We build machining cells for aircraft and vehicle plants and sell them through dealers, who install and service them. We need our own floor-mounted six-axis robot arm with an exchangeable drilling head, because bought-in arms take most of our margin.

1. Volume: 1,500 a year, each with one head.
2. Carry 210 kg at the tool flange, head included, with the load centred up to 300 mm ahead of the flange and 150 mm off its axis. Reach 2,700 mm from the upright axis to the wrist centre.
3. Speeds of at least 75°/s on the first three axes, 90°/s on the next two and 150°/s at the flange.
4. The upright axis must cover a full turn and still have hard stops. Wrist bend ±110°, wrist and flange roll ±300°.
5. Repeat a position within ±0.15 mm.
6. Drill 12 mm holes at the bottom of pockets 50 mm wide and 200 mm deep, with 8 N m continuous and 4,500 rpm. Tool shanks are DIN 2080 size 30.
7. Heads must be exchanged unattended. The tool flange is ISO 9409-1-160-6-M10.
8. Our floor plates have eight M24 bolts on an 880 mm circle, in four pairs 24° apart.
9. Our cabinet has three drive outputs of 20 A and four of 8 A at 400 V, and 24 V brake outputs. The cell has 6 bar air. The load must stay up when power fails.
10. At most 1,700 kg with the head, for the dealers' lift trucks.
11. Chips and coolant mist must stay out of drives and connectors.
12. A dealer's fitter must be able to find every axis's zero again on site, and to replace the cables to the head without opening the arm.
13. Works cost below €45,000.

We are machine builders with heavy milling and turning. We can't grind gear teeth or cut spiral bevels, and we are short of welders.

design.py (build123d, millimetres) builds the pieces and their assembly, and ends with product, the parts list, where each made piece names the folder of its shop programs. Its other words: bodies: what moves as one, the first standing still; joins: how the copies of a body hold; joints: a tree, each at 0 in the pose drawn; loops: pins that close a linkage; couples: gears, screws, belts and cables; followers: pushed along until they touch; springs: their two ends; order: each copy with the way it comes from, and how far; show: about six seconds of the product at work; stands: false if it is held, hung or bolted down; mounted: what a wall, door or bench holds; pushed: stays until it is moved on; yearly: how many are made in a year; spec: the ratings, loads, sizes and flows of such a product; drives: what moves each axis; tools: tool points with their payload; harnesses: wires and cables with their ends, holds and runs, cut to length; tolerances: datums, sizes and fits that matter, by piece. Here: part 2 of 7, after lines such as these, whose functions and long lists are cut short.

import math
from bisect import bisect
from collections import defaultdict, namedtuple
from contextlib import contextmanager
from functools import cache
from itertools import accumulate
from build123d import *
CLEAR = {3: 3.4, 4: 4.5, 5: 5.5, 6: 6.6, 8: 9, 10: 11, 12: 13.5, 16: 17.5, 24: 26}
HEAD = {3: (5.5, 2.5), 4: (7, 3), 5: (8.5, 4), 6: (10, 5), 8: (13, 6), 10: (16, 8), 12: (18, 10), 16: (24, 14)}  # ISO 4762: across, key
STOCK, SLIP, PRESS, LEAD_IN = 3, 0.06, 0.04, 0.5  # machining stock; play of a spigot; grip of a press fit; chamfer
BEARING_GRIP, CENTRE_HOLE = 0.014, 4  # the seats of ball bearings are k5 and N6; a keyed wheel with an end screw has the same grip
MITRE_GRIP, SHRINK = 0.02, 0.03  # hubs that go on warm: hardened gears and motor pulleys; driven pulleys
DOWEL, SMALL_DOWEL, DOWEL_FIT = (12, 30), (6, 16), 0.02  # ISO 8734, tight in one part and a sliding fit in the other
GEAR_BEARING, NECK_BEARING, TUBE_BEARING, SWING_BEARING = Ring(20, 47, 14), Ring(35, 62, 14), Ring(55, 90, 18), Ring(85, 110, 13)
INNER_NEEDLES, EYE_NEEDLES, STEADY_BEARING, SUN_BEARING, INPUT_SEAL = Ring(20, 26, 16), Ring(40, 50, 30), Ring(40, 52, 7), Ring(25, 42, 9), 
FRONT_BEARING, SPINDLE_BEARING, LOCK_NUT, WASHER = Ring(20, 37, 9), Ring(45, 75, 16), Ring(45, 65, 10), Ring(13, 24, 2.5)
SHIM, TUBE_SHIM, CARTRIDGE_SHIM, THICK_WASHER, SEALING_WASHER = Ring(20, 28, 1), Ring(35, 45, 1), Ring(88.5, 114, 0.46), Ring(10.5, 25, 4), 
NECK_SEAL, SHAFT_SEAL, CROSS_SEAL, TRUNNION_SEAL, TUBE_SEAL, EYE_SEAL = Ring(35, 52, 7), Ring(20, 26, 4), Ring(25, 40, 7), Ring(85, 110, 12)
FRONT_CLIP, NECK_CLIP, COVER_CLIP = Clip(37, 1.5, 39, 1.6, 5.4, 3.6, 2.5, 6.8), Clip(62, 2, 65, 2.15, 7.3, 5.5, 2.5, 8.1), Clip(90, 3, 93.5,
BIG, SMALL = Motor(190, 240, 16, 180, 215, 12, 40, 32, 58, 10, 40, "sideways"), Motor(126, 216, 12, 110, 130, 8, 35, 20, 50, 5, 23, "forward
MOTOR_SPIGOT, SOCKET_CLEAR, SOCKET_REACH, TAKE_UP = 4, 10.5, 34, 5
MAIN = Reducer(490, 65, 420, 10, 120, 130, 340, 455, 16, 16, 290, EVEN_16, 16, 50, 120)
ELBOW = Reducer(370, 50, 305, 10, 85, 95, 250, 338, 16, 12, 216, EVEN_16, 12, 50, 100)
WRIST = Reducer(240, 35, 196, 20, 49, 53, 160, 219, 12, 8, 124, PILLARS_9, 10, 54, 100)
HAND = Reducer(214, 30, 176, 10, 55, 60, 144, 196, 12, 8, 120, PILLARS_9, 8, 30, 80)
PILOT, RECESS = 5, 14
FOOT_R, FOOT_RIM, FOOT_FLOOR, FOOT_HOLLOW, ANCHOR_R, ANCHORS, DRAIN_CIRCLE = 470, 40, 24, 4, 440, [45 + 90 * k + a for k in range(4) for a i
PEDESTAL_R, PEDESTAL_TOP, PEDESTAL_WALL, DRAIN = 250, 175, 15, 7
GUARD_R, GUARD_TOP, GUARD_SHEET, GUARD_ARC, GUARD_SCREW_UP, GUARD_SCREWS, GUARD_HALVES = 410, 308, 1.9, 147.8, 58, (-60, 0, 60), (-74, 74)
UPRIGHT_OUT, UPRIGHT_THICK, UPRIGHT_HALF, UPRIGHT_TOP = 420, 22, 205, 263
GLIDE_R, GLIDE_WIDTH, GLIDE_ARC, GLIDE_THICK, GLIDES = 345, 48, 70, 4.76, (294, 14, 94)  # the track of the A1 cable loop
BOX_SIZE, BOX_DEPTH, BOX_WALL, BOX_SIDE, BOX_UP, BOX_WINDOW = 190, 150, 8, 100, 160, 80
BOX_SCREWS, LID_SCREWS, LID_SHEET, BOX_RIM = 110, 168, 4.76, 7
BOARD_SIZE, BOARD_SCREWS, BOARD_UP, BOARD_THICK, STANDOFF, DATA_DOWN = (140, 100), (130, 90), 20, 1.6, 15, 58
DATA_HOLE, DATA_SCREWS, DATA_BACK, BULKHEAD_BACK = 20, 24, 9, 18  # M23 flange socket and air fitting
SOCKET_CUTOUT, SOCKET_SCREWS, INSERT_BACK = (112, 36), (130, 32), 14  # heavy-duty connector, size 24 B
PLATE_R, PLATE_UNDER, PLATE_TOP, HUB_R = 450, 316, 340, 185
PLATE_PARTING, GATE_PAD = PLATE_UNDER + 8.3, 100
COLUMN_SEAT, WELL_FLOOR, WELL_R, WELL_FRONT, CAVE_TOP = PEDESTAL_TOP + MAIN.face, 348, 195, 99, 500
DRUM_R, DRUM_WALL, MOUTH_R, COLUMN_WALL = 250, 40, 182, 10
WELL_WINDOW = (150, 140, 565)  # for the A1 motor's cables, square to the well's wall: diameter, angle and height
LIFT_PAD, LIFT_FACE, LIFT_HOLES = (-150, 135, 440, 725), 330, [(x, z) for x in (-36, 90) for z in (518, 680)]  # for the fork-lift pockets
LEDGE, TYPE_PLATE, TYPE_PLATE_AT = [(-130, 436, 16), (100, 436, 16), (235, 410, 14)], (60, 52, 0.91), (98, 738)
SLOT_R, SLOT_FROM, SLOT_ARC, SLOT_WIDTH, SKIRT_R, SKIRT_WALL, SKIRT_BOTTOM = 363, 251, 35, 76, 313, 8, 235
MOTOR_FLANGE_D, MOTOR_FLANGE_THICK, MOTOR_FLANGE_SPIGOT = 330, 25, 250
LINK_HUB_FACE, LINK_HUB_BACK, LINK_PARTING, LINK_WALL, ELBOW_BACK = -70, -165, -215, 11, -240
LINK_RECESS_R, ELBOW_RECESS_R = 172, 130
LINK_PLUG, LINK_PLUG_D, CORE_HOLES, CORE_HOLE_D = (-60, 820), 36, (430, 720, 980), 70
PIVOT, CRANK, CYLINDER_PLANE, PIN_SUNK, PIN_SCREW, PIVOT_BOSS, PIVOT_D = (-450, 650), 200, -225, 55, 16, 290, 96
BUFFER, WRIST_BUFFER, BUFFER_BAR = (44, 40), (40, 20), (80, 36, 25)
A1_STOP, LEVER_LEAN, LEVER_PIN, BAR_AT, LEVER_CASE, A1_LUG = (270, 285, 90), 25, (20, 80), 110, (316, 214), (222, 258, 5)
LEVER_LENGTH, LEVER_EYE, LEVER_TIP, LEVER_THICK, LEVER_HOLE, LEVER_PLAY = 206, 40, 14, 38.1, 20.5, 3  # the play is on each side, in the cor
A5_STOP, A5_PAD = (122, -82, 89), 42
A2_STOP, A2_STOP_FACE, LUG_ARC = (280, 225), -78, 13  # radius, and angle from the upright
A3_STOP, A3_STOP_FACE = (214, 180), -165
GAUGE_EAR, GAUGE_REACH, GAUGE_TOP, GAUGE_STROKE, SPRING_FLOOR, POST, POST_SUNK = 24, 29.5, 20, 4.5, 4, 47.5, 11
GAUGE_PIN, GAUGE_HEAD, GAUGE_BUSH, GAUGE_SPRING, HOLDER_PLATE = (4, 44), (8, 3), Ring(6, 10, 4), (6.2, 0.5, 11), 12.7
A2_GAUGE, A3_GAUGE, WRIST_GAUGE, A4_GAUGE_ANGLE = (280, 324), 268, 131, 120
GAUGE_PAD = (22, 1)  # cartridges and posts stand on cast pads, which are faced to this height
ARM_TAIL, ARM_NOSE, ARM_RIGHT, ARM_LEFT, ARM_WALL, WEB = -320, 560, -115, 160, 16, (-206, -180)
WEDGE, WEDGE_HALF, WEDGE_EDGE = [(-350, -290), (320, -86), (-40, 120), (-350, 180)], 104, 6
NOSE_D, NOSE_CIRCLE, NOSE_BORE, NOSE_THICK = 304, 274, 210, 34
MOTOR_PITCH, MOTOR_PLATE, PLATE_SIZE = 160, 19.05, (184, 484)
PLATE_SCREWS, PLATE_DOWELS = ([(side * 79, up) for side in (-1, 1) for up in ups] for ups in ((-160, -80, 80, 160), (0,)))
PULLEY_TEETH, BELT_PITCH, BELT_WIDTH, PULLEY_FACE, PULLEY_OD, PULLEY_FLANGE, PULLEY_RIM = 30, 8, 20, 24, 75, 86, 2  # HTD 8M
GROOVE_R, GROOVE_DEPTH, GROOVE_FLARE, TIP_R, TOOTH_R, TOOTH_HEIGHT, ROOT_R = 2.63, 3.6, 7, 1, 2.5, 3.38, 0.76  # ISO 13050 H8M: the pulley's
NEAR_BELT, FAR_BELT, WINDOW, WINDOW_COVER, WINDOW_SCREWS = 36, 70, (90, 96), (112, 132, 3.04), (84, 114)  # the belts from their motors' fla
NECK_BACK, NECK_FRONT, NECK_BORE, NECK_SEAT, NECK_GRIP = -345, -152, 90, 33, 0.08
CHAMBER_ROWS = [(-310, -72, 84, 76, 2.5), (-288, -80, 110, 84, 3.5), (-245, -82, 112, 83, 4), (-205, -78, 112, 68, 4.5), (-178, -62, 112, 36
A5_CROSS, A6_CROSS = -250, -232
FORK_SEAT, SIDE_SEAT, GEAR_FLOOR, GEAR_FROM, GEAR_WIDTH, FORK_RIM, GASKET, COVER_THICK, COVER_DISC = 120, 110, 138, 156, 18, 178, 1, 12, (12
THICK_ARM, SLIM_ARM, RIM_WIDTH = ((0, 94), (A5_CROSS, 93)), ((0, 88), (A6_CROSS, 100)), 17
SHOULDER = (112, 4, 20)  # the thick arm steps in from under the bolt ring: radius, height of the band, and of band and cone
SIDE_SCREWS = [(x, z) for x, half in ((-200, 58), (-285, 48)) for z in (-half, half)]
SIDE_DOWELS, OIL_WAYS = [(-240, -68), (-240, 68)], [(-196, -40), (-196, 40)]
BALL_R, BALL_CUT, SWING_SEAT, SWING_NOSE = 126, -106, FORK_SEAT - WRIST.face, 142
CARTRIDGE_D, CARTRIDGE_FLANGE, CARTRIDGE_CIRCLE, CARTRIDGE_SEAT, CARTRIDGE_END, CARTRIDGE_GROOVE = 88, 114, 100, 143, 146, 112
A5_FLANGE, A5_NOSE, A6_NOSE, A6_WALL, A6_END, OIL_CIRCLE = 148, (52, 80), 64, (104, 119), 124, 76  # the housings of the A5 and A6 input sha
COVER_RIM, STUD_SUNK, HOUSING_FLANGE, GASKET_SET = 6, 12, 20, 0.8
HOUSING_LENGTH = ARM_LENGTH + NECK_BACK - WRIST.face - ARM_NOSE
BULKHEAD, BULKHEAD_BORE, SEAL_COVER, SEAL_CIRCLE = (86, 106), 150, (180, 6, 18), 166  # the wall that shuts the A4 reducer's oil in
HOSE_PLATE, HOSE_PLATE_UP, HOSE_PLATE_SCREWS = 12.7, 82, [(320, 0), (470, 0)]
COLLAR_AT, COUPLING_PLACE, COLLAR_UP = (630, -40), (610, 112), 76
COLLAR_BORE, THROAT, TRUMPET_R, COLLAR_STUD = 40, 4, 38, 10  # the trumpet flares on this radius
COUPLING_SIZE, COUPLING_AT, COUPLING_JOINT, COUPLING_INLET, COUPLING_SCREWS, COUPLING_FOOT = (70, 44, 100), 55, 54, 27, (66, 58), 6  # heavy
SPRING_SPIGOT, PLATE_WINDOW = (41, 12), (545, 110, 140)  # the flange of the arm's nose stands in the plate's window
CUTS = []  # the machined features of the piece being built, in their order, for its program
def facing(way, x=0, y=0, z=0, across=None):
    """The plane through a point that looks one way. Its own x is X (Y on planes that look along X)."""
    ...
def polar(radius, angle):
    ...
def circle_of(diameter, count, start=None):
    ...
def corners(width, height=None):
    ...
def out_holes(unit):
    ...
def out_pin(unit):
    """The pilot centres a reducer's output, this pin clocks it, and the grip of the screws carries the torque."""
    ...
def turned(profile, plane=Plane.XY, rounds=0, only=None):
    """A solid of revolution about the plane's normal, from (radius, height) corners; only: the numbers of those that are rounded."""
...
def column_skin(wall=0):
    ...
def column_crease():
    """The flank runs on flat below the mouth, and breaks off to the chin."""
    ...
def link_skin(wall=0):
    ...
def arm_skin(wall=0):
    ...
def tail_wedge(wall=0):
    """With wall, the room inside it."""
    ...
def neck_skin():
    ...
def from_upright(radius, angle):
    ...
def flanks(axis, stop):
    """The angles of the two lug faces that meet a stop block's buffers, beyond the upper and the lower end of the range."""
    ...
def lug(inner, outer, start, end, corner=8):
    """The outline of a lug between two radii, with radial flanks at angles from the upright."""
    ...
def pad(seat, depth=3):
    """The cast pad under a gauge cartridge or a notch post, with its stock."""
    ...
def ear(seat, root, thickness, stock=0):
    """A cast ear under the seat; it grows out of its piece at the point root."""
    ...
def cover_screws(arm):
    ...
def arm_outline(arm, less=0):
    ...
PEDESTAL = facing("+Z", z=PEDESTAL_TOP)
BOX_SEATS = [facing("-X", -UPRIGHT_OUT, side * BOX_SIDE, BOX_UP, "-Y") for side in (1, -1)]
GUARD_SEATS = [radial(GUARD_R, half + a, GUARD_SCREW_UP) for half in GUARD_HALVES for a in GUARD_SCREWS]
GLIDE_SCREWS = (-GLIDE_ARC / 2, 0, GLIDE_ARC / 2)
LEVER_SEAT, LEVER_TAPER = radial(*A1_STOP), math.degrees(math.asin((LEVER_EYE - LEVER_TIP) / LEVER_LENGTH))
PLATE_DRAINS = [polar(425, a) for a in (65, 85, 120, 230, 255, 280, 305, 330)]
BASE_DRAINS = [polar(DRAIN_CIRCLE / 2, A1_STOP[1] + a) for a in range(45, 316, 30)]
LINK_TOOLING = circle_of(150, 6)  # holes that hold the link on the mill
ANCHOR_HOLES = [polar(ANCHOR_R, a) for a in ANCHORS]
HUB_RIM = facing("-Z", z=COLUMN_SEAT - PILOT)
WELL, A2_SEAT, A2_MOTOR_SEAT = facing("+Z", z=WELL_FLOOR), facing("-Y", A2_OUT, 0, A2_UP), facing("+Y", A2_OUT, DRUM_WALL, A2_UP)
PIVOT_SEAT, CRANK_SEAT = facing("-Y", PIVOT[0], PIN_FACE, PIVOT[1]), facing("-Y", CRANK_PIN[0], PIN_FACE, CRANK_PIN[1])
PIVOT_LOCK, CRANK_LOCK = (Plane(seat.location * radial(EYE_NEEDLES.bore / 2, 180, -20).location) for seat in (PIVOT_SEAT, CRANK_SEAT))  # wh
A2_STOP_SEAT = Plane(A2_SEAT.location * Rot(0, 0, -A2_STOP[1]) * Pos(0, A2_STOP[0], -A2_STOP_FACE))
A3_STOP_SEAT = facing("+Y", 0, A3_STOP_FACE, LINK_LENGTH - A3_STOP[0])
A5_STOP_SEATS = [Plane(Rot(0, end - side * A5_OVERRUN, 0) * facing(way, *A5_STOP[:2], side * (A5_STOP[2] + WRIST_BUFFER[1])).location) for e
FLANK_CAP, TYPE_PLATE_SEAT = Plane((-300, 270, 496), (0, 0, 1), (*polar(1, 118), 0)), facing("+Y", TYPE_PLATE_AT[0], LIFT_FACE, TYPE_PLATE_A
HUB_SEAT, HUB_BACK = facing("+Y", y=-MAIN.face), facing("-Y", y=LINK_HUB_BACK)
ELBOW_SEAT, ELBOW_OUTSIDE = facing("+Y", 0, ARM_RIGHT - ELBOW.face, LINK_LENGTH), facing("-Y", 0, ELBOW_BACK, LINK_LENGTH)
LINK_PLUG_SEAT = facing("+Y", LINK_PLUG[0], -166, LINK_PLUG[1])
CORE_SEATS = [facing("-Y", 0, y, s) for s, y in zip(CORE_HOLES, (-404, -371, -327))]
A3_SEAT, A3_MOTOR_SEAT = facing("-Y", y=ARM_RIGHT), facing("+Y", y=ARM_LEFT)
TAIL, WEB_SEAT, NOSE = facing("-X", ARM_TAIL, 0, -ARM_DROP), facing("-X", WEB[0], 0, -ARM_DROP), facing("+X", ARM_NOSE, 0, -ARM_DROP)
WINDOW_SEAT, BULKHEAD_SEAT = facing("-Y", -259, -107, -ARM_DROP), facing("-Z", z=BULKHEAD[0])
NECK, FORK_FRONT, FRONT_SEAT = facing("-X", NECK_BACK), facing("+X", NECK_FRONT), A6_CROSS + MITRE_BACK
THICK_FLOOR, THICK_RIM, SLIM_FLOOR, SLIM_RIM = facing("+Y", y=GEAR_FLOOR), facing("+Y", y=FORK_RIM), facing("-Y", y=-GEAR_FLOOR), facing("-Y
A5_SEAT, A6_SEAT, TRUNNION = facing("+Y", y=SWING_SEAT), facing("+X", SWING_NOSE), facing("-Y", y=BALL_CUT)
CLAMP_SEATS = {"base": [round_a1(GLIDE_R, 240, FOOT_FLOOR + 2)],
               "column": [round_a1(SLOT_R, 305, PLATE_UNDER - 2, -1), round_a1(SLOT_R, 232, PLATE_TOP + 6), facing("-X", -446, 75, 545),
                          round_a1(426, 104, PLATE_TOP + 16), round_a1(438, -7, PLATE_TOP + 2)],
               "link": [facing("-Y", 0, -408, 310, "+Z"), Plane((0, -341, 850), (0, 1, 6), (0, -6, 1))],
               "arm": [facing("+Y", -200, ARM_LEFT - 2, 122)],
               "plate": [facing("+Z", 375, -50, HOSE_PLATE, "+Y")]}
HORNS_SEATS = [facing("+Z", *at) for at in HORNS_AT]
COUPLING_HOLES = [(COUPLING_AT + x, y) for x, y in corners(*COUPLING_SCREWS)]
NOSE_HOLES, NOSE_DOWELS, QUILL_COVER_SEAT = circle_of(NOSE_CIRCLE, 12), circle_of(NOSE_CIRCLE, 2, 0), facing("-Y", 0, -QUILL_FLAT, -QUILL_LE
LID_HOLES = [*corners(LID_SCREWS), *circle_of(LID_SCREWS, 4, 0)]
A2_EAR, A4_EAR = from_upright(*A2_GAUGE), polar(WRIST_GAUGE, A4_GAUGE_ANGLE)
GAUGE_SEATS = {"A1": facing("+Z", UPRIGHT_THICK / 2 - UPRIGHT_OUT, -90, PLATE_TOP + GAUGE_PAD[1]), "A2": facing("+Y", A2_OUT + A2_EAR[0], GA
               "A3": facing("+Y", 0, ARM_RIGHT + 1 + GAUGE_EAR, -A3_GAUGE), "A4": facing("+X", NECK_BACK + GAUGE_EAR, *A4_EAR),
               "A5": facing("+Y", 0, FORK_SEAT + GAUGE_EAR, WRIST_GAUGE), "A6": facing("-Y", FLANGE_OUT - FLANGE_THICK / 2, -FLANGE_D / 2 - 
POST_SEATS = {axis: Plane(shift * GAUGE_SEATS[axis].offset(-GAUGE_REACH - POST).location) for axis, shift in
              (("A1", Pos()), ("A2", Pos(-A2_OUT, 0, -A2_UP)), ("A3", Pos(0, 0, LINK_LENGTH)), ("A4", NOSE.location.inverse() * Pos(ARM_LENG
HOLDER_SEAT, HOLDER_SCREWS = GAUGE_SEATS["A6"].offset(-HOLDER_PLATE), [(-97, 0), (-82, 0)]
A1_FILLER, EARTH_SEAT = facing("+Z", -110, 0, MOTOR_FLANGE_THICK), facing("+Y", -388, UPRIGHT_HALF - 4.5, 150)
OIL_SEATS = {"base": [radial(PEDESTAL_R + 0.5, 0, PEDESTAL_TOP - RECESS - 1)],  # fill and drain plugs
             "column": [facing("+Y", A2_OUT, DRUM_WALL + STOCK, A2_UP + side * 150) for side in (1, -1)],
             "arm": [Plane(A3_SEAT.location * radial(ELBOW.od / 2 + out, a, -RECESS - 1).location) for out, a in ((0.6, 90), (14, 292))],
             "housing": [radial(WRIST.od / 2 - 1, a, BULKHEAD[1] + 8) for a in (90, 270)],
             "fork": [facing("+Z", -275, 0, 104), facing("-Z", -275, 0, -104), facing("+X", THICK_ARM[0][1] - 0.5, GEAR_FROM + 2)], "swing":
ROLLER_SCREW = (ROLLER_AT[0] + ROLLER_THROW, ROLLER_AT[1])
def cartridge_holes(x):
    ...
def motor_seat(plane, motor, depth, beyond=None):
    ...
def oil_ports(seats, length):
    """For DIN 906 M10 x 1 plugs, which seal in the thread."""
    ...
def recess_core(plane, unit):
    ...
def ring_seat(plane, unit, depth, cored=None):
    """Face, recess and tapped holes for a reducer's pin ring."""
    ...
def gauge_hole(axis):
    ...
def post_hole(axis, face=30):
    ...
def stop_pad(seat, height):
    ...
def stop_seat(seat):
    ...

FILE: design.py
# ================================================================ castings: the raw outside, the cores, the machined piece
@cache
def base_raw():
    with BuildPart() as raw:
        add(turned([(0, -STOCK), (FOOT_R, -STOCK), (FOOT_R - 2, FOOT_RIM), (GUARD_R - 0.1, FOOT_RIM), (GUARD_R - 0.7, 72), (GUARD_R - 17, 72), (GUARD_R - 20, FOOT_FLOOR),
                    (PEDESTAL_R + 4, FOOT_FLOOR), (PEDESTAL_R, PEDESTAL_TOP + STOCK), (0, PEDESTAL_TOP + STOCK)], rounds=20, only=(6, 7)))
        floor = facing("+Z", z=FOOT_FLOOR - 4)
        cut(block(-FOOT_R, -300, 14 - UPRIGHT_HALF, UPRIGHT_HALF - 14, FOOT_RIM, 100))
        add(drafted(floor, rounded(UPRIGHT_THICK + 10, 2 * UPRIGHT_HALF, 8, (UPRIGHT_THICK / 2 - UPRIGHT_OUT - 1, 0)), UPRIGHT_TOP - FOOT_FLOOR, 4.5))
        for side in (-1, 1):  # cheeks close the gap to the guard
            add(drafted(floor, rounded(62, 24, 8, (-378, side * (UPRIGHT_HALF - 14))), UPRIGHT_TOP - FOOT_FLOOR - 4, 4.5))
        add([boss(CLAMP_SEATS["base"][0], 44, 14), boss(POST_SEATS["A1"], 19, 7, stock=STOCK)])
        back = A1_STOP[0] - LEVER_THICK / 2 - LEVER_PLAY
        with BuildSketch(floor.rotated((0, 0, A1_STOP[1]))):  # the case of the A1 stop's lever
            Circle(LEVER_CASE[0] + 1.4)
            with Locations((back + 1, 0)):
                Rectangle(100, 320, align=(Align.MIN, Align.CENTER), mode=Mode.INTERSECT)
        extrude(amount=LEVER_CASE[1] - floor.origin.Z, taper=1.2)
        add(drafted(floor.rotated((0, 0, A1_STOP[1])), rounded(70, 250, 5, (back - 24, 0)), PEDESTAL_TOP - 10 - floor.origin.Z, 3))
    return raw.part


def base_cores():
    inner, top, lean = PEDESTAL_R - PEDESTAL_WALL, PEDESTAL_TOP, math.radians(LEVER_LEAN - LEVER_TAPER)
    flank = [(u, (u * math.sin(lean) + LEVER_EYE + BUFFER_BAR[2]) / math.cos(lean)) for u in (-LEVER_EYE - 2 * LEVER_PLAY, 150)]
    with BuildPart() as vee:
        with BuildSketch(LEVER_SEAT):
            Polygon(*((u, -v) for u, v in flank), *flank[::-1], align=None)
        extrude(amount=LEVER_THICK / 2 + LEVER_PLAY, both=True)
    return [turned([(0, -40), (390, -40), (395, -STOCK), (392, FOOT_HOLLOW), (inner + 16, FOOT_HOLLOW), (inner + 3, 18), (inner, top - 52), (inner - 40, top - 28), (0, top - 28)], rounds=6, only=range(3, 8)),
            recess_core(PEDESTAL, MAIN), vee.part]


@cache
def make_base():
    with BuildPart() as base:
        add(base_raw())
        cut(*base_cores())
        with machining():
            drilled(facing("+Z", z=FOOT_FLOOR), DRAIN, FOOT_FLOOR, BASE_DRAINS)
            skim(facing("-Z"), 2 * FOOT_R + 10, cored=780)
            ring_seat(PEDESTAL, MAIN, 25)
            drilled(facing("+Z", z=FOOT_RIM), 25, FOOT_RIM + STOCK, ANCHOR_HOLES)
            pocket(facing("-X", -UPRIGHT_OUT - 7), hull(*rounded(2 * UPRIGHT_HALF + 24, 232, 10, (0, -170))), 7)
            for seat in BOX_SEATS:
                bore(seat, BOX_WINDOW, UPRIGHT_THICK + 5, fit=True)
                tapped(seat, 8, 13.5, corners(BOX_SCREWS), 16)  # blind, so that the trough stays shut off
            for seat in GUARD_SEATS:
                tapped(seat, 6, 12)
            tapped(CLAMP_SEATS["base"][0], 12, 16)
            tapped(EARTH_SEAT, 8, 12, beyond=14.5)
            oil_ports(OIL_SEATS["base"], 54)
            dowel_holes(radial(LEVER_CASE[0], *A1_STOP[1:]), [(0, 0)], True, LEVER_PIN, LEVER_PIN[1] + 3)
            tapped(facing("+Z", z=FOOT_FLOOR), 5, 13, [polar(GLIDE_R, middle + a) for middle in GLIDES for a in GLIDE_SCREWS])
            post_hole("A1")
    return base.part


@cache
def column_raw():
    with BuildPart() as raw:
        add(column_skin())
        split(bisect_by=facing("+Y", y=2))
        add(turned([(0, PLATE_UNDER), (PLATE_R, PLATE_UNDER), (PLATE_R - 1, PLATE_TOP), (0, PLATE_TOP)], rounds=8))
        add([boss(HUB_RIM, 2 * HUB_R, 18, stock=STOCK), boss(WELL, 2 * HUB_R, 12, stock=STOCK), rod(2 * DRUM_R, -10, STOCK, plane=A2_SEAT)])
        add(drafted(facing("+Z", z=PLATE_PARTING), rounded(GATE_PAD, 20, 3, (0, 9.8 - PLATE_R)), PLATE_TOP - PLATE_PARTING - 0.5, 0.3))  # where the ingate is cut off
        x0, x1, z0, z1 = LIFT_PAD
        add(drafted(facing("+Y", y=LIFT_FACE - 60), rounded(x1 - x0 + 16, z1 - z0 + 16, 30, ((x0 + x1) / 2, -(z0 + z1) / 2)), 60, 8))
        add(boss(PIVOT_SEAT, PIVOT_D, PIVOT_BOSS, draft=2, stock=STOCK))  # the counterbalance's pivot and its gusset
        add(drafted(facing("+Z", z=PIVOT[1] - 36), [(PIVOT[0] + 12, -160, 12), (-250, 20, 12), (PIVOT[0] + 30, 20, 12)], 40, 2))
        add([stop_pad(A2_STOP_SEAT, 10 - A2_STOP_FACE), ear(GAUGE_SEATS["A2"], from_upright(-40, 180 - A2_GAUGE[1]), GAUGE_EAR, -GAUGE_PAD[1]), boss(FLANK_CAP, CORE_HOLE_D + 24, 24, draft=10)])
        add([pad(GAUGE_SEATS["A1"]), pad(GAUGE_SEATS["A2"]), column_crease()])
        cut(rod(MAIN.od + 18, STOCK, 100, plane=A2_SEAT))
        add(drafted(TYPE_PLATE_SEAT.offset(-40), rounded(TYPE_PLATE[0] + 18, TYPE_PLATE[1] + 18, 12), 40, 5))
        add(drafted(facing("+Y", y=LIFT_FACE - 70), [(x, -z, r) for x, z, r in LEDGE], 82, 6))
        outside = SKIRT_R + SKIRT_WALL  # a skirt keeps the cable loop off the A1 stop
        add(turned([(SKIRT_R, SKIRT_BOTTOM), (outside, SKIRT_BOTTOM), (outside + 1.6, PLATE_UNDER + 2), (SKIRT_R - 1.6, PLATE_UNDER + 2)]))
        inner, bottom, half = A1_LUG
        add(drafted(facing("+Z", z=bottom), lug(inner, outside - 1, 270 - A1_STOP[1] - half, 270 - A1_STOP[1] + half, 4), PLATE_UNDER + 2 - bottom, -1.2))
        add([boss(seat, 42, depth) for seat, depth in zip(CLAMP_SEATS["column"], (10, 10, 30, 24, 20))])
    return raw.part


@cache
def column_cores():
    def well(wall):
        with BuildPart() as shaft:
            add(rod(2 * (WELL_R + wall), WELL_FLOOR + STOCK + 1 - 2 * wall, 1100))
            cut(block(WELL_FRONT + wall, 300, -300, 300, CAVE_TOP + wall, 1200))
        return shaft.part

    with BuildPart() as room:
        add(column_skin(COLUMN_WALL))
        add(block(-405, 700, COLUMN_WALL + 2, 400, PLATE_TOP + 4, 1100), mode=Mode.INTERSECT)
        cut(well(COLUMN_WALL))
        cut(block(PIVOT[0], -150, 0, 400, PIVOT[1] - 8, PIVOT[1] + 6))  # a rib leads the counterbalance's pull into the shell
        cut(turned([(0, -50), (DRUM_R + 20, -50), (DRUM_R + 20, 2), (MOUTH_R + COLUMN_WALL - 6, 2), (MOUTH_R + COLUMN_WALL + 2, 330), (0, 330)], A2_MOTOR_SEAT))
    with BuildPart() as slot:
        with BuildSketch(facing("+Z", z=PLATE_UNDER - 20)):
            SlotArc(CenterArc((0, 0), SLOT_R, SLOT_FROM, SLOT_ARC, mode=Mode.PRIVATE), SLOT_WIDTH)
        extrude(amount=70)
    mouth = turned([(0, STOCK), (MOUTH_R - 14, STOCK), (MOUTH_R - 6, 11), (MOUTH_R + 2, 330), (0, 330)], A2_MOTOR_SEAT)
    windows = [rod(INPUT_SEAL.od - 2 * STOCK, -60, 0, plane=A2_SEAT), rod(130, 0, 170, plane=facing("-X", 290, 212, 626)), rod(WELL_WINDOW[0], -30, 30, plane=radial(WELL_R, *WELL_WINDOW[1:])), rod(120, -40, 30, plane=facing("-Y", -300, 0, 450)),
               rod(CORE_HOLE_D, -50, 30, plane=FLANK_CAP)]
    neck = LINK_PLUG_D / 2 - 2
    pivot = turned([(0, -PIVOT_BOSS - 20), (neck, -PIVOT_BOSS - 20), (neck, 20 - PIVOT_BOSS), (40, 30 - PIVOT_BOSS), (34, -PIN_SUNK - 25), (neck, -PIN_SUNK - 10), (neck, 30), (0, 30)], PIVOT_SEAT)
    return [room.part, well(0), mouth, slot.part, pivot, recess_core(A2_SEAT, MAIN), rod(MOTOR_FLANGE_SPIGOT - 2 * STOCK, -60, 10, plane=HUB_RIM), *windows]


@cache
def column_cast():
    with BuildPart() as casting:
        add(column_raw())
        for core in column_cores():
            cut(core)
    return casting.part

@cache
def make_column():
    with BuildPart() as column:
        add(column_cast())
        with machining():
            drilled(facing("+Z", z=PLATE_TOP), DRAIN, 26, PLATE_DRAINS)
            under, cored = facing("-Z", z=COLUMN_SEAT), MOTOR_FLANGE_SPIGOT - 2 * STOCK
            skim(HUB_RIM, 2 * HUB_R + 4, cored=cored)
            bore(HUB_RIM, MAIN.out + SLIP, PILOT, cored=cored, fit=True)
            bore(under, MOTOR_FLANGE_SPIGOT, WELL_FLOOR - COLUMN_SEAT + 5, cored=cored, fit=True)
            drilled(under, CLEAR[16], WELL_FLOOR - COLUMN_SEAT + 4, out_holes(MAIN))
            back_face(under, MOTOR_FLANGE_D + 6, WELL_FLOOR - COLUMN_SEAT, MOTOR_FLANGE_SPIGOT)
            ring_seat(A2_SEAT, MAIN, 25)
            bore(A2_SEAT.offset(-RECESS), INPUT_SEAL.od, DRUM_WALL - RECESS + 4, cored=INPUT_SEAL.od - 2 * STOCK, fit=True)
            skim(PIVOT_SEAT, 100)
            bore(PIVOT_SEAT, EYE_NEEDLES.bore - PRESS, PIN_SUNK, fit=True)
            tapped(PIVOT_LOCK.offset(29), 10, 34)
            stop_seat(A2_STOP_SEAT)
            motor_seat(A2_MOTOR_SEAT, BIG, 17, 20)  # the holes stop short of the oil
            oil_ports(OIL_SEATS["column"], 31)
            tapped(facing("+Y", y=LIFT_FACE), 16, 36, [(x, -z) for x, z in LIFT_HOLES])
            for seat in CLAMP_SEATS["column"]:
                tapped(seat, 12, 16)
            for axis in ("A1", "A2"):
                gauge_hole(axis)
    return column.part


@cache
def link_arm_raw():
    with BuildPart() as raw:
        add(link_skin())
        add(turned([(0, -LINK_HUB_FACE), (MAIN.od / 2, -LINK_HUB_FACE), (MAIN.od / 2 + 2, 128), (MAIN.od / 2 - 22, STOCK - LINK_HUB_BACK), (0, STOCK - LINK_HUB_BACK)], facing("-Y"), 6))
        recess = [(0, 0, LINK_RECESS_R), (-215, -10, 72), (-215, -280, 72), (0, -280, LINK_RECESS_R)]  # open to the rod eye
        cut(drafted(HUB_BACK.offset(STOCK), recess, 260, -8))
        add(boss(CRANK_SEAT, 76, 72, draft=2, stock=STOCK))
        front, rear = flanks("A2", A2_STOP)
        add([drafted(facing("-Y", y=A2_STOP_FACE - 2), lug(220, A2_STOP[0] + 26, a, a + LUG_ARC), 42, 1) for a in (front - LUG_ARC, rear)])
        add([ear(POST_SEATS["A2"].offset(-23), from_upright(-38, 180 - A2_GAUGE[1]), 20), pad(POST_SEATS["A2"], 24)])
        add([stop_pad(A3_STOP_SEAT, 12), boss(POST_SEATS["A3"], GAUGE_PAD[0] + 2, 8, stock=STOCK)])
        add([boss(seat, 44, 14, draft=10) for seat in CLAMP_SEATS["link"]])
        add([boss(seat, CORE_HOLE_D + 20, 22, draft=10) for seat in CORE_SEATS] + [boss(LINK_PLUG_SEAT, LINK_PLUG_D + 8, 8, draft=30)])
    return raw.part


@cache
def link_arm_cores():
    with BuildPart() as room:
        add(link_skin(LINK_WALL))
        cut(turned([(0, 0), (232, 0), (232, 150), (LINK_RECESS_R + 16, 195), (LINK_RECESS_R + 24, 450), (0, 450)], facing("-Y")))
        cut(rod(ELBOW.body + 40, -200, 200, plane=ELBOW_SEAT), stop_pad(A3_STOP_SEAT, 44), *(rod(40, -30, 0, plane=seat) for seat in (*CLAMP_SEATS["link"], POST_SEATS["A3"])))
        add([rod(CORE_HOLE_D, -50, 40, plane=seat) for seat in CORE_SEATS] + [rod(LINK_PLUG_D - 4, -40, 40, plane=LINK_PLUG_SEAT)])
    hub = turned([(0, -60), (MAIN.pilot / 2 - STOCK, -60), (MAIN.pilot / 2 - STOCK, STOCK), (MAIN.body / 2 + 4, STOCK), (MAIN.body / 2 + 7, 90), (0, 90)], HUB_SEAT, 6, [3])
    back = ELBOW_BACK - ARM_RIGHT + ELBOW.face - STOCK
    elbow = turned([(0, -120), (ELBOW_RECESS_R + 8, -120), (ELBOW_RECESS_R, back), (ELBOW.pilot / 2 - STOCK, back), (ELBOW.pilot / 2 - STOCK, STOCK), (ELBOW.body / 2 + 4, STOCK),
                    (ELBOW.body / 2 + 6, 70), (0, 70)], ELBOW_SEAT, 6, (2, 5))
    return [room.part, hub, elbow]


@cache
def make_link_arm():
    with BuildPart() as link:
        add(link_arm_raw())
        cut(*link_arm_cores())
        with machining():
            for seat, back, unit in ((HUB_SEAT, HUB_BACK, MAIN), (ELBOW_SEAT, ELBOW_OUTSIDE, ELBOW)):
                skim(seat, unit.out + 8, cored=unit.pilot - 2 * STOCK)
                bore(seat, unit.pilot, 40, cored=unit.pilot - 2 * STOCK, fit=True)
                drilled(seat, CLEAR[unit.out_screw], 40, out_holes(unit))
                drilled(seat, DRAIN, 40, LINK_TOOLING)
                skim(back, HEAD[unit.out_screw][0] + 5, out_holes(unit))
            skim(CRANK_SEAT, 80)
            bore(CRANK_SEAT, EYE_NEEDLES.bore - PRESS, PIN_SUNK, fit=True)
            tapped(CRANK_LOCK.offset(19), 10, 24)
            for axis in ("A2", "A3"):
                post_hole(axis)
            stop_seat(A3_STOP_SEAT)
            for seat in CLAMP_SEATS["link"]:
                tapped(seat, 12, 16)
    return link.part


@cache
def arm_housing_raw():
    with BuildPart() as raw:
        add([arm_skin(), tail_wedge()])
        add(turned([(0, ARM_RIGHT - STOCK), (ELBOW.od / 2, ARM_RIGHT - STOCK), (ELBOW.od / 2 + 4, 0), (178, 50), (146, 112), (132, ARM_LEFT + STOCK), (0, ARM_LEFT + STOCK)], facing("+Y")))
        add(turned([(0, -80), (112, -80), (NOSE_D / 2, -NOSE_THICK), (NOSE_D / 2, STOCK), (0, STOCK)], NOSE))
        front, rear = flanks("A3", A3_STOP)
        add(drafted(facing("-Y", y=0.1), lug(ELBOW.od / 2 + 12, A3_STOP[0] + 34, rear - 0.5, front + 0.5, 12), -A3_STOP_FACE - 3, 3))
        add(drafted(facing("-Y", y=0.1), lug(130, A3_STOP[0] + 10, rear + 1, front, 12), 108, 3))
        add([boss(CLAMP_SEATS["arm"][0], 36, 72), drafted(GAUGE_SEATS["A3"].offset(-GAUGE_EAR), [(0, 0, 15), (0, -100, 34)], GAUGE_EAR - GAUGE_PAD[1], -1), pad(GAUGE_SEATS["A3"])])
        add(drafted(WINDOW_SEAT.offset(-20), rounded(WINDOW_COVER[0] + 4, WINDOW_COVER[1] + 4, 14), 20, 2))
        add([boss(facing("+Z", z=HOSE_PLATE_UP), 32, 26, at, 8) for at in HOSE_PLATE_SCREWS])
        add([boss(seat, 32, 26, draft=8) for seat in HORNS_SEATS] + [boss(OIL_SEATS["arm"][1], 22, 18, draft=5)])
    return raw.part


@cache
def arm_housing_cores():
    with BuildPart() as room:
        add([arm_skin(ARM_WALL), tail_wedge(ARM_WALL)])
        add(turned([(0, -80), (143, -80), (147, 0), (140, 44), (112, 104), (96, 136), (0, 136)], facing("+Y")))  # the hub's wall thickens toward its risers
        add(block(WEB[1], ARM_NOSE - 70, -200, 200, -400, 400), mode=Mode.INTERSECT)
        cut(turned([(0, -26), (125, -26), (148, -40), (ELBOW.od / 2 + 7, -40), (ELBOW.od / 2 + 7, 20), (0, 20)], A3_SEAT))
        add([rod(NOSE_BORE - 16, -90, 60, plane=NOSE), rod(BIG.spigot - 20, -110, 50, plane=A3_MOTOR_SEAT), rod(INPUT_SEAL.od - 2 * STOCK, -50, 0, plane=A3_SEAT), recess_core(A3_SEAT, ELBOW)])
    with BuildPart() as belt_room:
        add(tail_wedge(ARM_WALL))
        split(bisect_by=WEB_SEAT)
        add(drafted(TAIL.offset(-40), [(0, -MOTOR_PITCH + 6, 62), (0, MOTOR_PITCH - 6, 62)], 86, -8))
        add(drafted(WINDOW_SEAT.offset(-40), rounded(*WINDOW, 14), 60, 0))  # the belts are reached through this window
    return [room.part, belt_room.part]


@cache
def make_arm_housing():
    with BuildPart() as arm:
        add(arm_housing_raw())
        cut(*arm_housing_cores())
        with machining():
            ring_seat(A3_SEAT, ELBOW, 26)
            bore(A3_SEAT.offset(-RECESS), INPUT_SEAL.od, 14, cored=INPUT_SEAL.od - 2 * STOCK, fit=True)
            motor_seat(A3_MOTOR_SEAT, BIG, 22)
            for seat, length in zip(OIL_SEATS["arm"], (44, 58)):
                oil_ports([seat], length)
            pocket(TAIL.offset(STOCK + 0.5), hull(*rounded(2 * WEDGE_HALF + 16, 524, 12)), STOCK + 0.5)
            tapped(TAIL, 8, 19, PLATE_SCREWS)
            dowel_holes(TAIL, PLATE_DOWELS, True, SMALL_DOWEL)
            bore(WEB_SEAT, TUBE_BEARING.od + BEARING_GRIP, WEB[1] - WEB[0] + 2, fit=True)  # this bearing floats
            skim(NOSE, NOSE_D + 4, cored=NOSE_BORE - 16)
            bore(NOSE, NOSE_BORE, 8, cored=NOSE_BORE - 16, fit=True)
            tapped(NOSE, 10, 23, NOSE_HOLES)
            dowel_holes(NOSE, NOSE_DOWELS, True)
            tapped(CLAMP_SEATS["arm"][0], 12, 16)
            tapped(facing("+Z", z=HOSE_PLATE_UP), 10, 20, HOSE_PLATE_SCREWS)
            for seat in HORNS_SEATS:
                tapped(seat, 12, 16, beyond=38)
            tapped(WINDOW_SEAT, 6, 11, corners(*WINDOW_SCREWS))
            gauge_hole("A3")
    return arm.part


@cache
def wrist_housing_raw():
    with BuildPart() as raw:
        add(turned([(0, -6 - STOCK), (NOSE_D / 2, -6 - STOCK), (NOSE_D / 2 - 1, HOUSING_FLANGE + STOCK), (WRIST.od / 2, HOUSING_FLANGE + STOCK),
                    (WRIST.od / 2 - 2, HOUSING_LENGTH + STOCK), (0, HOUSING_LENGTH + STOCK)], rounds=3, only=[3]))
        add(drafted(facing("+Z", z=-6 - STOCK), [(*A4_EAR, 13), (*polar(WRIST_GAUGE - 16, A4_GAUGE_ANGLE), 18)], HOUSING_LENGTH + 6 + 2 * STOCK, 3))
    return raw.part


def wrist_housing_cores():
    r, neck, back, end = WRIST.body / 2 - STOCK, BULKHEAD_BORE / 2 - STOCK, BULKHEAD[0] - STOCK, HOUSING_LENGTH + 40
    return [turned([(0, -50), (r, -50), (r, back), (neck, back), (neck, BULKHEAD[1]), (r, BULKHEAD[1]), (r, end), (0, end)], rounds=2, only=(2, 5))]


@cache
def make_wrist_housing():
    with BuildPart() as housing:
        add(wrist_housing_raw())
        cut(*wrist_housing_cores())
        skim(facing("-Z", z=-6), NOSE_D + 10, cored=WRIST.body - 2 * STOCK)
        spigot(facing("-Z", z=-6), NOSE_BORE - 3 * SLIP, 6, NOSE_D + 10)
        drilled(facing("-Z"), CLEAR[10], HOUSING_FLANGE + STOCK + 1, NOSE_HOLES)
        spot_face(facing("+Z", z=HOUSING_FLANGE), THICK_WASHER.od + 1, NOSE_HOLES)
        dowel_holes(facing("-Z"), NOSE_DOWELS, False)
        ring_seat(facing("+Z", z=HOUSING_LENGTH), WRIST, 16)
        wall, thickness = facing("+Z", z=BULKHEAD[1]), BULKHEAD[1] - BULKHEAD[0]
        bore(wall, BULKHEAD_BORE, thickness + STOCK + 1, cored=BULKHEAD_BORE - 2 * STOCK, fit=True)
        back_face(wall, SEAL_COVER[0] + 3, thickness, BULKHEAD_BORE)
        lead_in(BULKHEAD_SEAT, BULKHEAD_BORE)
        tapped(BULKHEAD_SEAT, 6, 12, circle_of(SEAL_CIRCLE, 6))
        oil_ports(OIL_SEATS["housing"], 28)
        post_hole("A4", 44)
    return housing.part


@cache
def fork_raw():
    with BuildPart() as raw:
        add(neck_skin())
        split(bisect_by=facing("+Y", y=-SIDE_SEAT - STOCK))
        add(drafted(facing("-Y", y=FORK_RIM + STOCK), arm_outline(THICK_ARM), FORK_RIM - FORK_SEAT + 1, 2))
        r, band, cone = SHOULDER
        add(turned([(0, 0), (r, 0), (r, band), (THICK_ARM[0][1] - 5, cone + 2), (0, cone + 2)], facing("+Y", y=FORK_SEAT + 1.5)))
        add(boss(facing("-Y", y=FORK_SEAT), WRIST.out + 6, 6, stock=STOCK))
        add([boss(seat, 32, 14, draft=10) for seat in OIL_SEATS["fork"][:2]] + [boss(FORK_FRONT, 45, 28, draft=15)] + [boss(seat, WRIST_BUFFER[0] + 2, 18) for seat in A5_STOP_SEATS])
        for axis, root, thickness in (("A4", polar(-36, A4_GAUGE_ANGLE), GAUGE_EAR - 1), ("A5", (0, 26), GAUGE_EAR - STOCK)):
            add([ear(GAUGE_SEATS[axis], root, thickness, -GAUGE_PAD[1]), pad(GAUGE_SEATS[axis])])
    return raw.part


def gear_room(floor, arm):
    with BuildPart() as room:
        add(drafted(floor.offset(STOCK), arm_outline(arm, RIM_WIDTH + 1), 74, -2))
        fillet(room.faces().sort_by(Axis(floor.origin, floor.z_dir))[0].edges(), 3)
    return room.part


def fork_cores():
    r, seat, lip, eye = NECK_BORE / 2, CARTRIDGE_D / 2 - STOCK, FRONT_SEAT - 3, FRONT_BEARING.od / 2 - 5
    with BuildPart() as room:
        add(turned([(0, NECK_BACK - 40), (r + 2, NECK_BACK - 40), (r + 2, -290), (24, -280), (22, lip), (eye, lip), (eye, NECK_FRONT + 25), (0, NECK_FRONT + 25)], facing("+X")))
        add(lofted([(x, y0, y1, -half, half, full, full, 0) for x, y0, y1, half, full in CHAMBER_ROWS]))
        add([rod(2 * seat, 0, GEAR_FLOOR + 10, plane=facing("+Y", A5_CROSS)), rod(2 * seat, 0, SIDE_SEAT + 40, plane=facing("-Y", A6_CROSS))])
        add([gear_room(THICK_FLOOR, THICK_ARM), rod(WRIST.pilot - 2 * STOCK, -40, 10, plane=THICK_FLOOR)])
    return [room.part]


def gear_case(floor, rim, arm, cartridges, depth):
    """The machined side of a fork arm: rim, floor, seats of the cartridges."""
    pocket(rim.offset(STOCK + 0.5), hull(*arm_outline(arm, -4)), STOCK + 0.5)
    pocket(floor.offset(STOCK + 2), hull(*arm_outline(arm, RIM_WIDTH + 2)), STOCK + 2)
    bore(floor, CARTRIDGE_D, depth, [(x, 0) for x in cartridges], CARTRIDGE_D - 2 * STOCK, True)
    tapped(floor, 6, 13, [hole for x in cartridges for hole in cartridge_holes(x)])
    tapped(rim, 6, 11, cover_screws(arm))


@cache
def make_fork():
    with BuildPart() as fork:
        add(fork_raw())
        cut(*fork_cores())
        with machining():
            gear_case(THICK_FLOOR, THICK_RIM, THICK_ARM, [A5_CROSS], 48)
            bore(THICK_FLOOR, GEAR_BEARING.bore - PRESS, STUD_SUNK + 0.5, [(A5_CROSS / 2, 0)], fit=True)
            inside, side = facing("-Y", y=FORK_SEAT), facing("-Y", y=-SIDE_SEAT)
            pocket(side.offset(STOCK + 0.5), hull(*rounded(200, 190, 12, (-240, 0))), STOCK + 0.5)
            bore(side, CARTRIDGE_D, 42, [(A6_CROSS, 0)], CARTRIDGE_D - 2 * STOCK, True)
            tapped(side, 10, 20, SIDE_SCREWS)
            dowel_holes(side, SIDE_DOWELS, True)
            skim(inside, WRIST.out + 12, cored=WRIST.pilot - 2 * STOCK)
            bore(inside, WRIST.pilot, 20, cored=WRIST.pilot - 2 * STOCK, fit=True)
            drilled(THICK_FLOOR, CLEAR[10], 22, out_holes(WRIST))
            dowel_holes(THICK_FLOOR, out_pin(WRIST), True, depth=22)
            drilled(THICK_FLOOR, 12, 36, OIL_WAYS)  # spur and mitre gears share their oil
            skim(NECK, 220, cored=NECK_BORE)
            bore(NECK, WRIST.pilot, NECK_SEAT, cored=NECK_BORE, fit=True)
            tapped(NECK, 10, 21, out_holes(WRIST))
            dowel_holes(NECK, out_pin(WRIST), True)
            deep, cored = NECK_FRONT - FRONT_SEAT, FRONT_BEARING.od - 10
            bore(FORK_FRONT, FRONT_BEARING.od - BEARING_GRIP, deep, cored=cored, fit=True)
            bore(FORK_FRONT.offset(-deep), FRONT_BEARING.od - 3, 4, cored=cored)
            clip_groove(FORK_FRONT, FRONT_CLIP.groove, FRONT_CLIP.slot, deep - FRONT_BEARING.width)
            oil_ports(OIL_SEATS["fork"], 30)
            for seat in A5_STOP_SEATS:
                tapped(seat, 8, 12)
            for axis in ("A4", "A5"):
                gauge_hole(axis)
    return fork.part


def side_arm_raw():
    return drafted(facing("+Y", y=-FORK_RIM - STOCK), arm_outline(SLIM_ARM), FORK_RIM - SIDE_SEAT + 2 * STOCK, 14)


def side_arm_cores():
    with BuildPart() as room:
        add([gear_room(SLIM_FLOOR, SLIM_ARM), *(rod(CARTRIDGE_D - 2 * STOCK, -60, 10, (x, 0), SLIM_FLOOR) for x in (0, A6_CROSS))])
    return [room.part]


@cache
def make_side_arm():
    with BuildPart() as arm:
        add(side_arm_raw())
        cut(*side_arm_cores())
        pocket(facing("+Y", y=STOCK + 0.5 - SIDE_SEAT), hull(*arm_outline(SLIM_ARM, 8)), STOCK + 0.5)
        gear_case(SLIM_FLOOR, SLIM_RIM, SLIM_ARM, [0, A6_CROSS], GEAR_FLOOR - SIDE_SEAT + 0.5)
        drilled(SLIM_FLOOR, CLEAR[10], GEAR_FLOOR - SIDE_SEAT + 0.5, SIDE_SCREWS)
        dowel_holes(SLIM_FLOOR, SIDE_DOWELS, False, depth=GEAR_FLOOR - SIDE_SEAT + 2)
        tapped(SLIM_FLOOR, 10, 19, [ROLLER_SCREW], 22)
    return arm.part


def cover_raw(arm):
    with BuildPart() as raw:
        add(drafted(facing("+Z", z=COVER_RIM - 1), arm_outline(arm, RIM_WIDTH - 1), COVER_THICK - COVER_RIM + 1, 12))
        fillet(raw.faces().sort_by(Axis.Z)[-1].edges(), 20)
        add(drafted(facing("+Z", z=-STOCK), arm_outline(arm), COVER_RIM + STOCK, 1))
        if arm is THICK_ARM:
            add(boss(facing("+Z", z=COVER_THICK + COVER_DISC[1]), COVER_DISC[0], COVER_DISC[1] + 1, draft=30))
    return raw.part


def wrist_cover(arm):
    with BuildPart() as cover:
        add(cover_raw(arm))
        pocket(facing("-Z", z=-STOCK - 0.5), hull(*arm_outline(arm, -4)), STOCK + 0.5)
        drilled(facing("-Z"), CLEAR[6], COVER_RIM + 0.5, cover_screws(arm))
    return cover.part


@cache
def make_a5_cover():
    return wrist_cover(THICK_ARM)


@cache
def make_a6_cover():
    return wrist_cover(SLIM_ARM)


@cache
def swing_body_raw():
    with BuildPart() as raw:
        Sphere(BALL_R, rotation=(90, 0, 0))
        split(bisect_by=facing("+Y", y=BALL_CUT + 4))
        add([boss(TRUNNION, 150, 20, stock=STOCK), rod(WRIST.od, -40, STOCK, plane=A5_SEAT), rod(HAND.od, -100, STOCK, plane=A6_SEAT)])
        cut(rod(WRIST.od + 4, STOCK, 80, plane=A5_SEAT))
        add([boss(OIL_SEATS["swing"][0], 30, 12, draft=10), ear(POST_SEATS["A5"], (0, 26), 20, STOCK), drafted(HOLDER_SEAT.offset(-14), [(*at, 9) for at in HOLDER_SCREWS], 14 + STOCK, 1)])
        x, y, half = A5_STOP  # the pads that meet the A5 buffers
        add([drafted(Plane.XY, rounded(A5_PAD + 4, A5_PAD + 4, 8, (x - 2, y)), side * half, 2) for side in (1, -1)])
    return raw.part


def swing_body_cores():
    r, seat, floor = WRIST.body / 2 - STOCK, SWING_BEARING.od / 2 - 4, STOCK - HAND.back - 1
    shoulder, eye, well = BALL_CUT + TRUNNION_SEAL.width + SWING_BEARING.width + 5, CARTRIDGE_D / 2 - STOCK, CARTRIDGE_FLANGE / 2 + 1 - STOCK
    wall, sunk = (x - SWING_NOSE for x in A6_WALL)
    with BuildPart() as room:
        add(turned([(0, -110), (84, -110), (88, -24), (70, -24), (62, wall), (0, wall)], A6_SEAT, 6))
        split(bisect_by=facing("-Y", y=40))
        cut(rod(SWING_BEARING.od + 24, BALL_CUT, shoulder, plane=facing("+Y")))
        add(turned([(0, BALL_CUT - 40), (seat, BALL_CUT - 40), (seat, shoulder), (72, shoulder), (98, -48), (106, 0), (r, 34), (r, SWING_SEAT + 40), (0, SWING_SEAT + 40)], facing("+Y")))
        add(turned([(0, -100), (eye, -100), (eye, sunk + STOCK), (well, sunk + STOCK), (well, floor), (HAND.body / 2 - STOCK, floor), (HAND.body / 2 - STOCK, 40), (0, 40)], A6_SEAT))
    return [room.part]

@cache
def make_swing_body():
    with BuildPart() as swing:
        add(swing_body_raw())
        cut(*swing_body_cores())
        with machining():
            ring_seat(A5_SEAT, WRIST, 16)
            floor, seat, cored = A6_SEAT.offset(-HAND.back - 1), facing("+X", A6_WALL[1]), CARTRIDGE_D - 2 * STOCK
            ring_seat(A6_SEAT, HAND, 16, CARTRIDGE_FLANGE + 2 - 2 * STOCK)
            bore(floor, CARTRIDGE_FLANGE + 2, floor.origin.X - seat.origin.X, cored=cored)
            bore(seat, CARTRIDGE_D, A6_WALL[1] - A6_WALL[0] + 4, cored=cored, fit=True)
            tapped(seat, 6, 13, cartridge_holes(0))
            skim(A6_SEAT, 280, cored=HAND.od)
            skim(TRUNNION, 156, cored=100)
            bore(TRUNNION, SWING_BEARING.od - BEARING_GRIP, TRUNNION_SEAL.width + SWING_BEARING.width, cored=100, fit=True)
            oil_ports(OIL_SEATS["swing"], 28)
            skim(HOLDER_SEAT, 52, HOLDER_SCREWS[:1])
            tapped(HOLDER_SEAT, 6, 14, HOLDER_SCREWS)
            post_hole("A5", 48)
    return swing.part


def base_box_raw():
    return drafted(facing("-Z", z=BOX_DEPTH + STOCK), rounded(BOX_SIZE, BOX_SIZE, 14), BOX_DEPTH + 2 * STOCK, 3)


def base_box_cores():
    with BuildPart() as room:
        add(drafted(facing("+Z", z=BOX_WALL), rounded(BOX_SIZE - 18, BOX_SIZE - 18, 6), BOX_DEPTH + 30, -3.5))
        fillet(room.faces().sort_by(Axis.Z)[0].edges(), 4)
        cut(*(rod(26, BOX_DEPTH - 19, BOX_DEPTH + STOCK, at) for at in (*corners(LID_SCREWS + 10), *circle_of(LID_SCREWS + 14, 4, 0))))  # lugs for the lid's screws
    return [room.part]


@cache
def make_base_box():
    with BuildPart() as box:
        add(base_box_raw())
        cut(*base_box_cores())
        for plane in (facing("-Z"), facing("+Z", z=BOX_DEPTH)):
            pocket(plane.offset(STOCK + 0.5), hull(*rounded(BOX_SIZE + 8, BOX_SIZE + 8, 14)), STOCK + 0.5)
        bore(facing("-Z"), BOX_WINDOW, BOX_WALL + 1, fit=True)
        drilled(facing("-Z"), CLEAR[8], BOX_WALL + 1, corners(BOX_SCREWS))
        tapped(facing("+Z", z=BOX_DEPTH), 5, 11, LID_HOLES)
    return box.part


# ================================================================ sheet and plate pieces
def flat(outline, thickness, *holes):
    """Adds a cut blank on z = 0; holes are (diameter, points)."""
    with BuildSketch() as blank:
        add(outline)
        for diameter, points in holes:
            with Locations(*points):
                Circle(diameter / 2, mode=Mode.SUBTRACT)
    plate(facing("+Z", z=thickness), blank.face(), thickness)


@cache
def make_cable_guard():  # one of two halves, which come off sideways
    with BuildPart() as guard:
        with BuildSketch(Plane.XZ.rotated((0, 0, -GUARD_ARC / 2))):
            with Locations((GUARD_R, FOOT_RIM)):
                Rectangle(GUARD_SHEET, GUARD_TOP - FOOT_RIM, align=Align.MIN)
        revolve(axis=Axis.Z, revolution_arc=GUARD_ARC)
        cut(*(rod(8, -5, 5, plane=seat) for seat in (radial(GUARD_R, a, GUARD_SCREW_UP) for a in GUARD_SCREWS)))
    return guard.part


@cache
def make_connector_lid():
    with BuildPart() as lid:
        flat(hull(*rounded(BOX_SIZE, BOX_SIZE, 14)) - hull(*rounded(*SOCKET_CUTOUT, 3)), LID_SHEET, (CLEAR[5], LID_HOLES), (14.5, [(0, -DATA_DOWN)]))
        tapped(facing("+Z", z=LID_SHEET), 4, LID_SHEET + 2, corners(*SOCKET_SCREWS))
    return lid.part


BOARD_POSTS = [*corners(*BOARD_SCREWS), (0, -BOARD_UP)]  # the fifth stands between the resolver sockets
BOARD_HOLES = [(u, v + BOARD_UP) for u, v in BOARD_POSTS]


@cache
def make_resolver_lid():
    with BuildPart() as lid:
        flat(hull(*rounded(BOX_SIZE, BOX_SIZE, 14)), LID_SHEET, (CLEAR[5], LID_HOLES), (DATA_HOLE, [(0, -DATA_DOWN)]))
        tapped(facing("+Z", 0, -DATA_DOWN, LID_SHEET), 3, LID_SHEET + 1.5, corners(DATA_SCREWS))
        drilled(facing("+Z", z=LID_SHEET), CLEAR[3], LID_SHEET + 0.5, BOARD_HOLES)
    return lid.part


@cache
def make_resolver_board():
    with BuildPart() as board:
        flat(Face.make_rect(*BOARD_SIZE), BOARD_THICK, (3.2, BOARD_POSTS))
    return board.part


def gasket(arm):
    with BuildPart() as ring:
        flat(hull(*arm_outline(arm, 1)) - hull(*arm_outline(arm, RIM_WIDTH)), GASKET, (CLEAR[6], cover_screws(arm)))
    return ring.part


@cache
def make_a5_gasket():
    return gasket(THICK_ARM)


@cache
def make_a6_gasket():
    return gasket(SLIM_ARM)


@cache
def make_lid_gasket():
    with BuildSketch() as room:
        RectangleRounded(BOX_SIZE - 2 * BOX_RIM, BOX_SIZE - 2 * BOX_RIM, 6)
        with Locations(*LID_HOLES):
            Circle(8, mode=Mode.SUBTRACT)
    with BuildPart() as ring:
        flat(hull(*rounded(BOX_SIZE, BOX_SIZE, 14)) - room.face(), GASKET, (CLEAR[5], LID_HOLES))
    return ring.part


@cache
def make_box_gasket():
    with BuildPart() as ring:
        flat(hull(*rounded(BOX_SCREWS + 26, BOX_SCREWS + 26, 13)), GASKET, (BOX_WINDOW + 2, [(0, 0)]), (CLEAR[8], corners(BOX_SCREWS)))
    return ring.part


@cache
def make_hose_plate():
    (rear, front), clamp_at, top = HOSE_PLATE_SCREWS, tuple(CLAMP_SEATS["plate"][0].origin)[:2], facing("+Z", z=HOSE_PLATE)
    (middle, length, width), (x, y), stud_at = PLATE_WINDOW, COUPLING_PLACE, (COLLAR_AT[0] + COLLAR_STUD, COLLAR_AT[1])
    outline = hull((*rear, 22), (*clamp_at, 22), (front[0], -80, 22), (stud_at[0] - 10, -80, 22), (x + COUPLING_AT + 22, y - 18, 22), (x + COUPLING_AT + 22, y + 18, 22), (x + 30, y + 18, 22), (front[0], 86, 22))
    with BuildPart() as bracket:
        flat(outline - hull(*rounded(length, width, 12, (middle, 0))), HOSE_PLATE)
        drilled(top, CLEAR[10], HOSE_PLATE + 0.5, HOSE_PLATE_SCREWS)
        tapped(top, 12, HOSE_PLATE + 4, [clamp_at, stud_at])
        tapped(top, 5, HOSE_PLATE + 2, [(x + u, y + v) for u, v in COUPLING_HOLES])
    return bracket.part


@cache
def make_glide_strip():
    with BuildSketch() as outline:
        SlotArc(CenterArc((0, 0), GLIDE_R, -GLIDE_ARC / 2, GLIDE_ARC, mode=Mode.PRIVATE), GLIDE_WIDTH)
    with BuildPart() as strip:
        flat(outline.face(), GLIDE_THICK)
        countersunk(facing("+Z", z=GLIDE_THICK), GLIDE_THICK + 0.5, [polar(GLIDE_R, a) for a in GLIDE_SCREWS])
    return strip.part


@cache
def make_type_plate():
    with BuildPart() as label:
        flat(hull(*rounded(*TYPE_PLATE[:2], 3)), TYPE_PLATE[2])
    return label.part


@cache
def make_belt_cover():
    with BuildPart() as cover:
        flat(hull(*rounded(*WINDOW_COVER[:2], 12)), WINDOW_COVER[2], (CLEAR[6], corners(*WINDOW_SCREWS)))
    return cover.part


@cache
def make_cartridge_shim():  # its thickness is chosen to set the backlash of the mitre gears
    with BuildPart() as shim:
        flat(Face(Wire.make_circle(CARTRIDGE_SHIM.od / 2)), CARTRIDGE_SHIM.width, (CARTRIDGE_SHIM.bore, [(0, 0)]), (CLEAR[6], cartridge_holes(0)))
    return shim.part


@cache
def make_gauge_holder():
    top = facing("+Z", z=HOLDER_PLATE)
    with BuildPart() as holder:
        flat(hull((0, 0, 12), (*HOLDER_SCREWS[0], 8)), HOLDER_PLATE)
        drilled(top, 6.1, HOLDER_PLATE + 0.5, HOLDER_SCREWS)
        tapped(top, 10, HOLDER_PLATE + 3)
    return holder.part


@cache
def make_motor_plate():
    top, cored, recess = facing("+Z", z=MOTOR_PLATE), NECK_BEARING.od - 4, MOTOR_SPIGOT + 1
    with BuildPart() as motor_plate:
        slots = [hull(*((0, side * MOTOR_PITCH + shift, SMALL.spigot / 2 + 0.5) for shift in (-TAKE_UP / 2, TAKE_UP / 2))) for side in (-1, 1)]  # the outer motors shift to tension the belts
        flat(hull(*rounded(*PLATE_SIZE, 56)) - slots, MOTOR_PLATE, (cored, [(0, 0)]))
        drilled(top, CLEAR[8], MOTOR_PLATE + 0.5, PLATE_SCREWS)
        dowel_holes(top, PLATE_DOWELS, False, SMALL_DOWEL, MOTOR_PLATE + 2)
        bore(top, SMALL.spigot, recess, cored=cored, fit=True)
        bore(top.offset(-recess), NECK_BEARING.od + BEARING_GRIP, MOTOR_PLATE + 0.5 - recess, cored=cored, fit=True)  # the A5 pulley's bearing floats
        lead_in(facing("-Z"), NECK_BEARING.od + BEARING_GRIP, 1)
        tapped(top, 8, MOTOR_PLATE + 3, [(u, v + k * MOTOR_PITCH) for k in (-1, 0, 1) for u, v in circle_of(SMALL.circle, 4)])
    return motor_plate.part


# ================================================================ drive parts
@cache
def make_motor_flange():
    top, floor = facing("+Z", z=MOTOR_FLANGE_THICK), MOTOR_FLANGE_THICK - MOTOR_SPIGOT - 1
    with BuildPart() as flange:
        lathe(steps((MOTOR_FLANGE_SPIGOT - 3 * SLIP, -10, 0), (MOTOR_FLANGE_D, 0, MOTOR_FLANGE_THICK)),
              steps((56, -10, floor - INPUT_SEAL.width), (INPUT_SEAL.od, floor - INPUT_SEAL.width, floor), (BIG.spigot, floor, MOTOR_FLANGE_THICK), inside=True))
        drilled(top, CLEAR[16], MOTOR_FLANGE_THICK + 0.5, out_holes(MAIN))
        tapped(top, BIG.screw, 22, circle_of(BIG.circle, 4))
        oil_ports([A1_FILLER], MOTOR_FLANGE_THICK + 11)
    return flange.part


@cache
def pulley_outline():
    middle = PULLEY_OD / 2 - GROOVE_DEPTH + GROOVE_R
    gap = hull((middle, 0, GROOVE_R), (middle + 4, 0, GROOVE_R + 4 * math.sin(math.radians(GROOVE_FLARE))))
    with BuildSketch() as outline:
        Circle(PULLEY_OD / 2)
        add([Rot(0, 0, 360 * k / PULLEY_TEETH) * gap for k in range(PULLEY_TEETH)], mode=Mode.SUBTRACT)
        fillet([v for v in outline.vertices() if math.hypot(v.X, v.Y) > PULLEY_OD / 2 - 0.01], TIP_R)
    return outline.face()


def pulley(outside, inside, seat=0, free_end=facing("-Z")):
    """HTD 8M, with one flange; the two pulleys of a belt have theirs on opposite sides. The teeth run from the free end to the flange; seat: the keyed row of the bore."""
    gaps = Face(Wire.make_circle(PULLEY_OD)) - pulley_outline()
    with BuildPart() as wheel:
        lathe(steps(*outside), steps(*inside, inside=True))
        CUTS.append(("teeth", free_end))
        extrude(free_end * gaps, PULLEY_FACE, dir=-free_end.z_dir, mode=Mode.SUBTRACT)
        keyway(*inside[seat])
    return wheel.part


PULLEY_BLANK, PULLEY_WIDTH = PULLEY_OD + 0.6, PULLEY_FACE + PULLEY_RIM
TOOTHED = [(PULLEY_BLANK, 0, PULLEY_FACE), (PULLEY_FLANGE, PULLEY_FACE, PULLEY_WIDTH)]
WHEEL_FROM = CARTRIDGE_END + SHIM.width
BELT_FROM = WHEEL_FROM + 2 * PULLEY_RIM  # where the teeth of the wrist's pulleys begin


def motor_pulley(belt_out):
    """The hub is shrunk on up to the shoulder of the motor's shaft."""
    length = belt_out + PULLEY_FACE / 2 - MOTOR_SPIGOT
    return pulley([*TOOTHED, (44, PULLEY_WIDTH, length - 2), (SMALL.journal - 2, length - 2, length)], [(SMALL.shaft - MITRE_GRIP, 0, length)])


@cache
def make_motor_pulley():
    return motor_pulley(NEAR_BELT)


@cache
def make_long_motor_pulley():
    return motor_pulley(FAR_BELT)
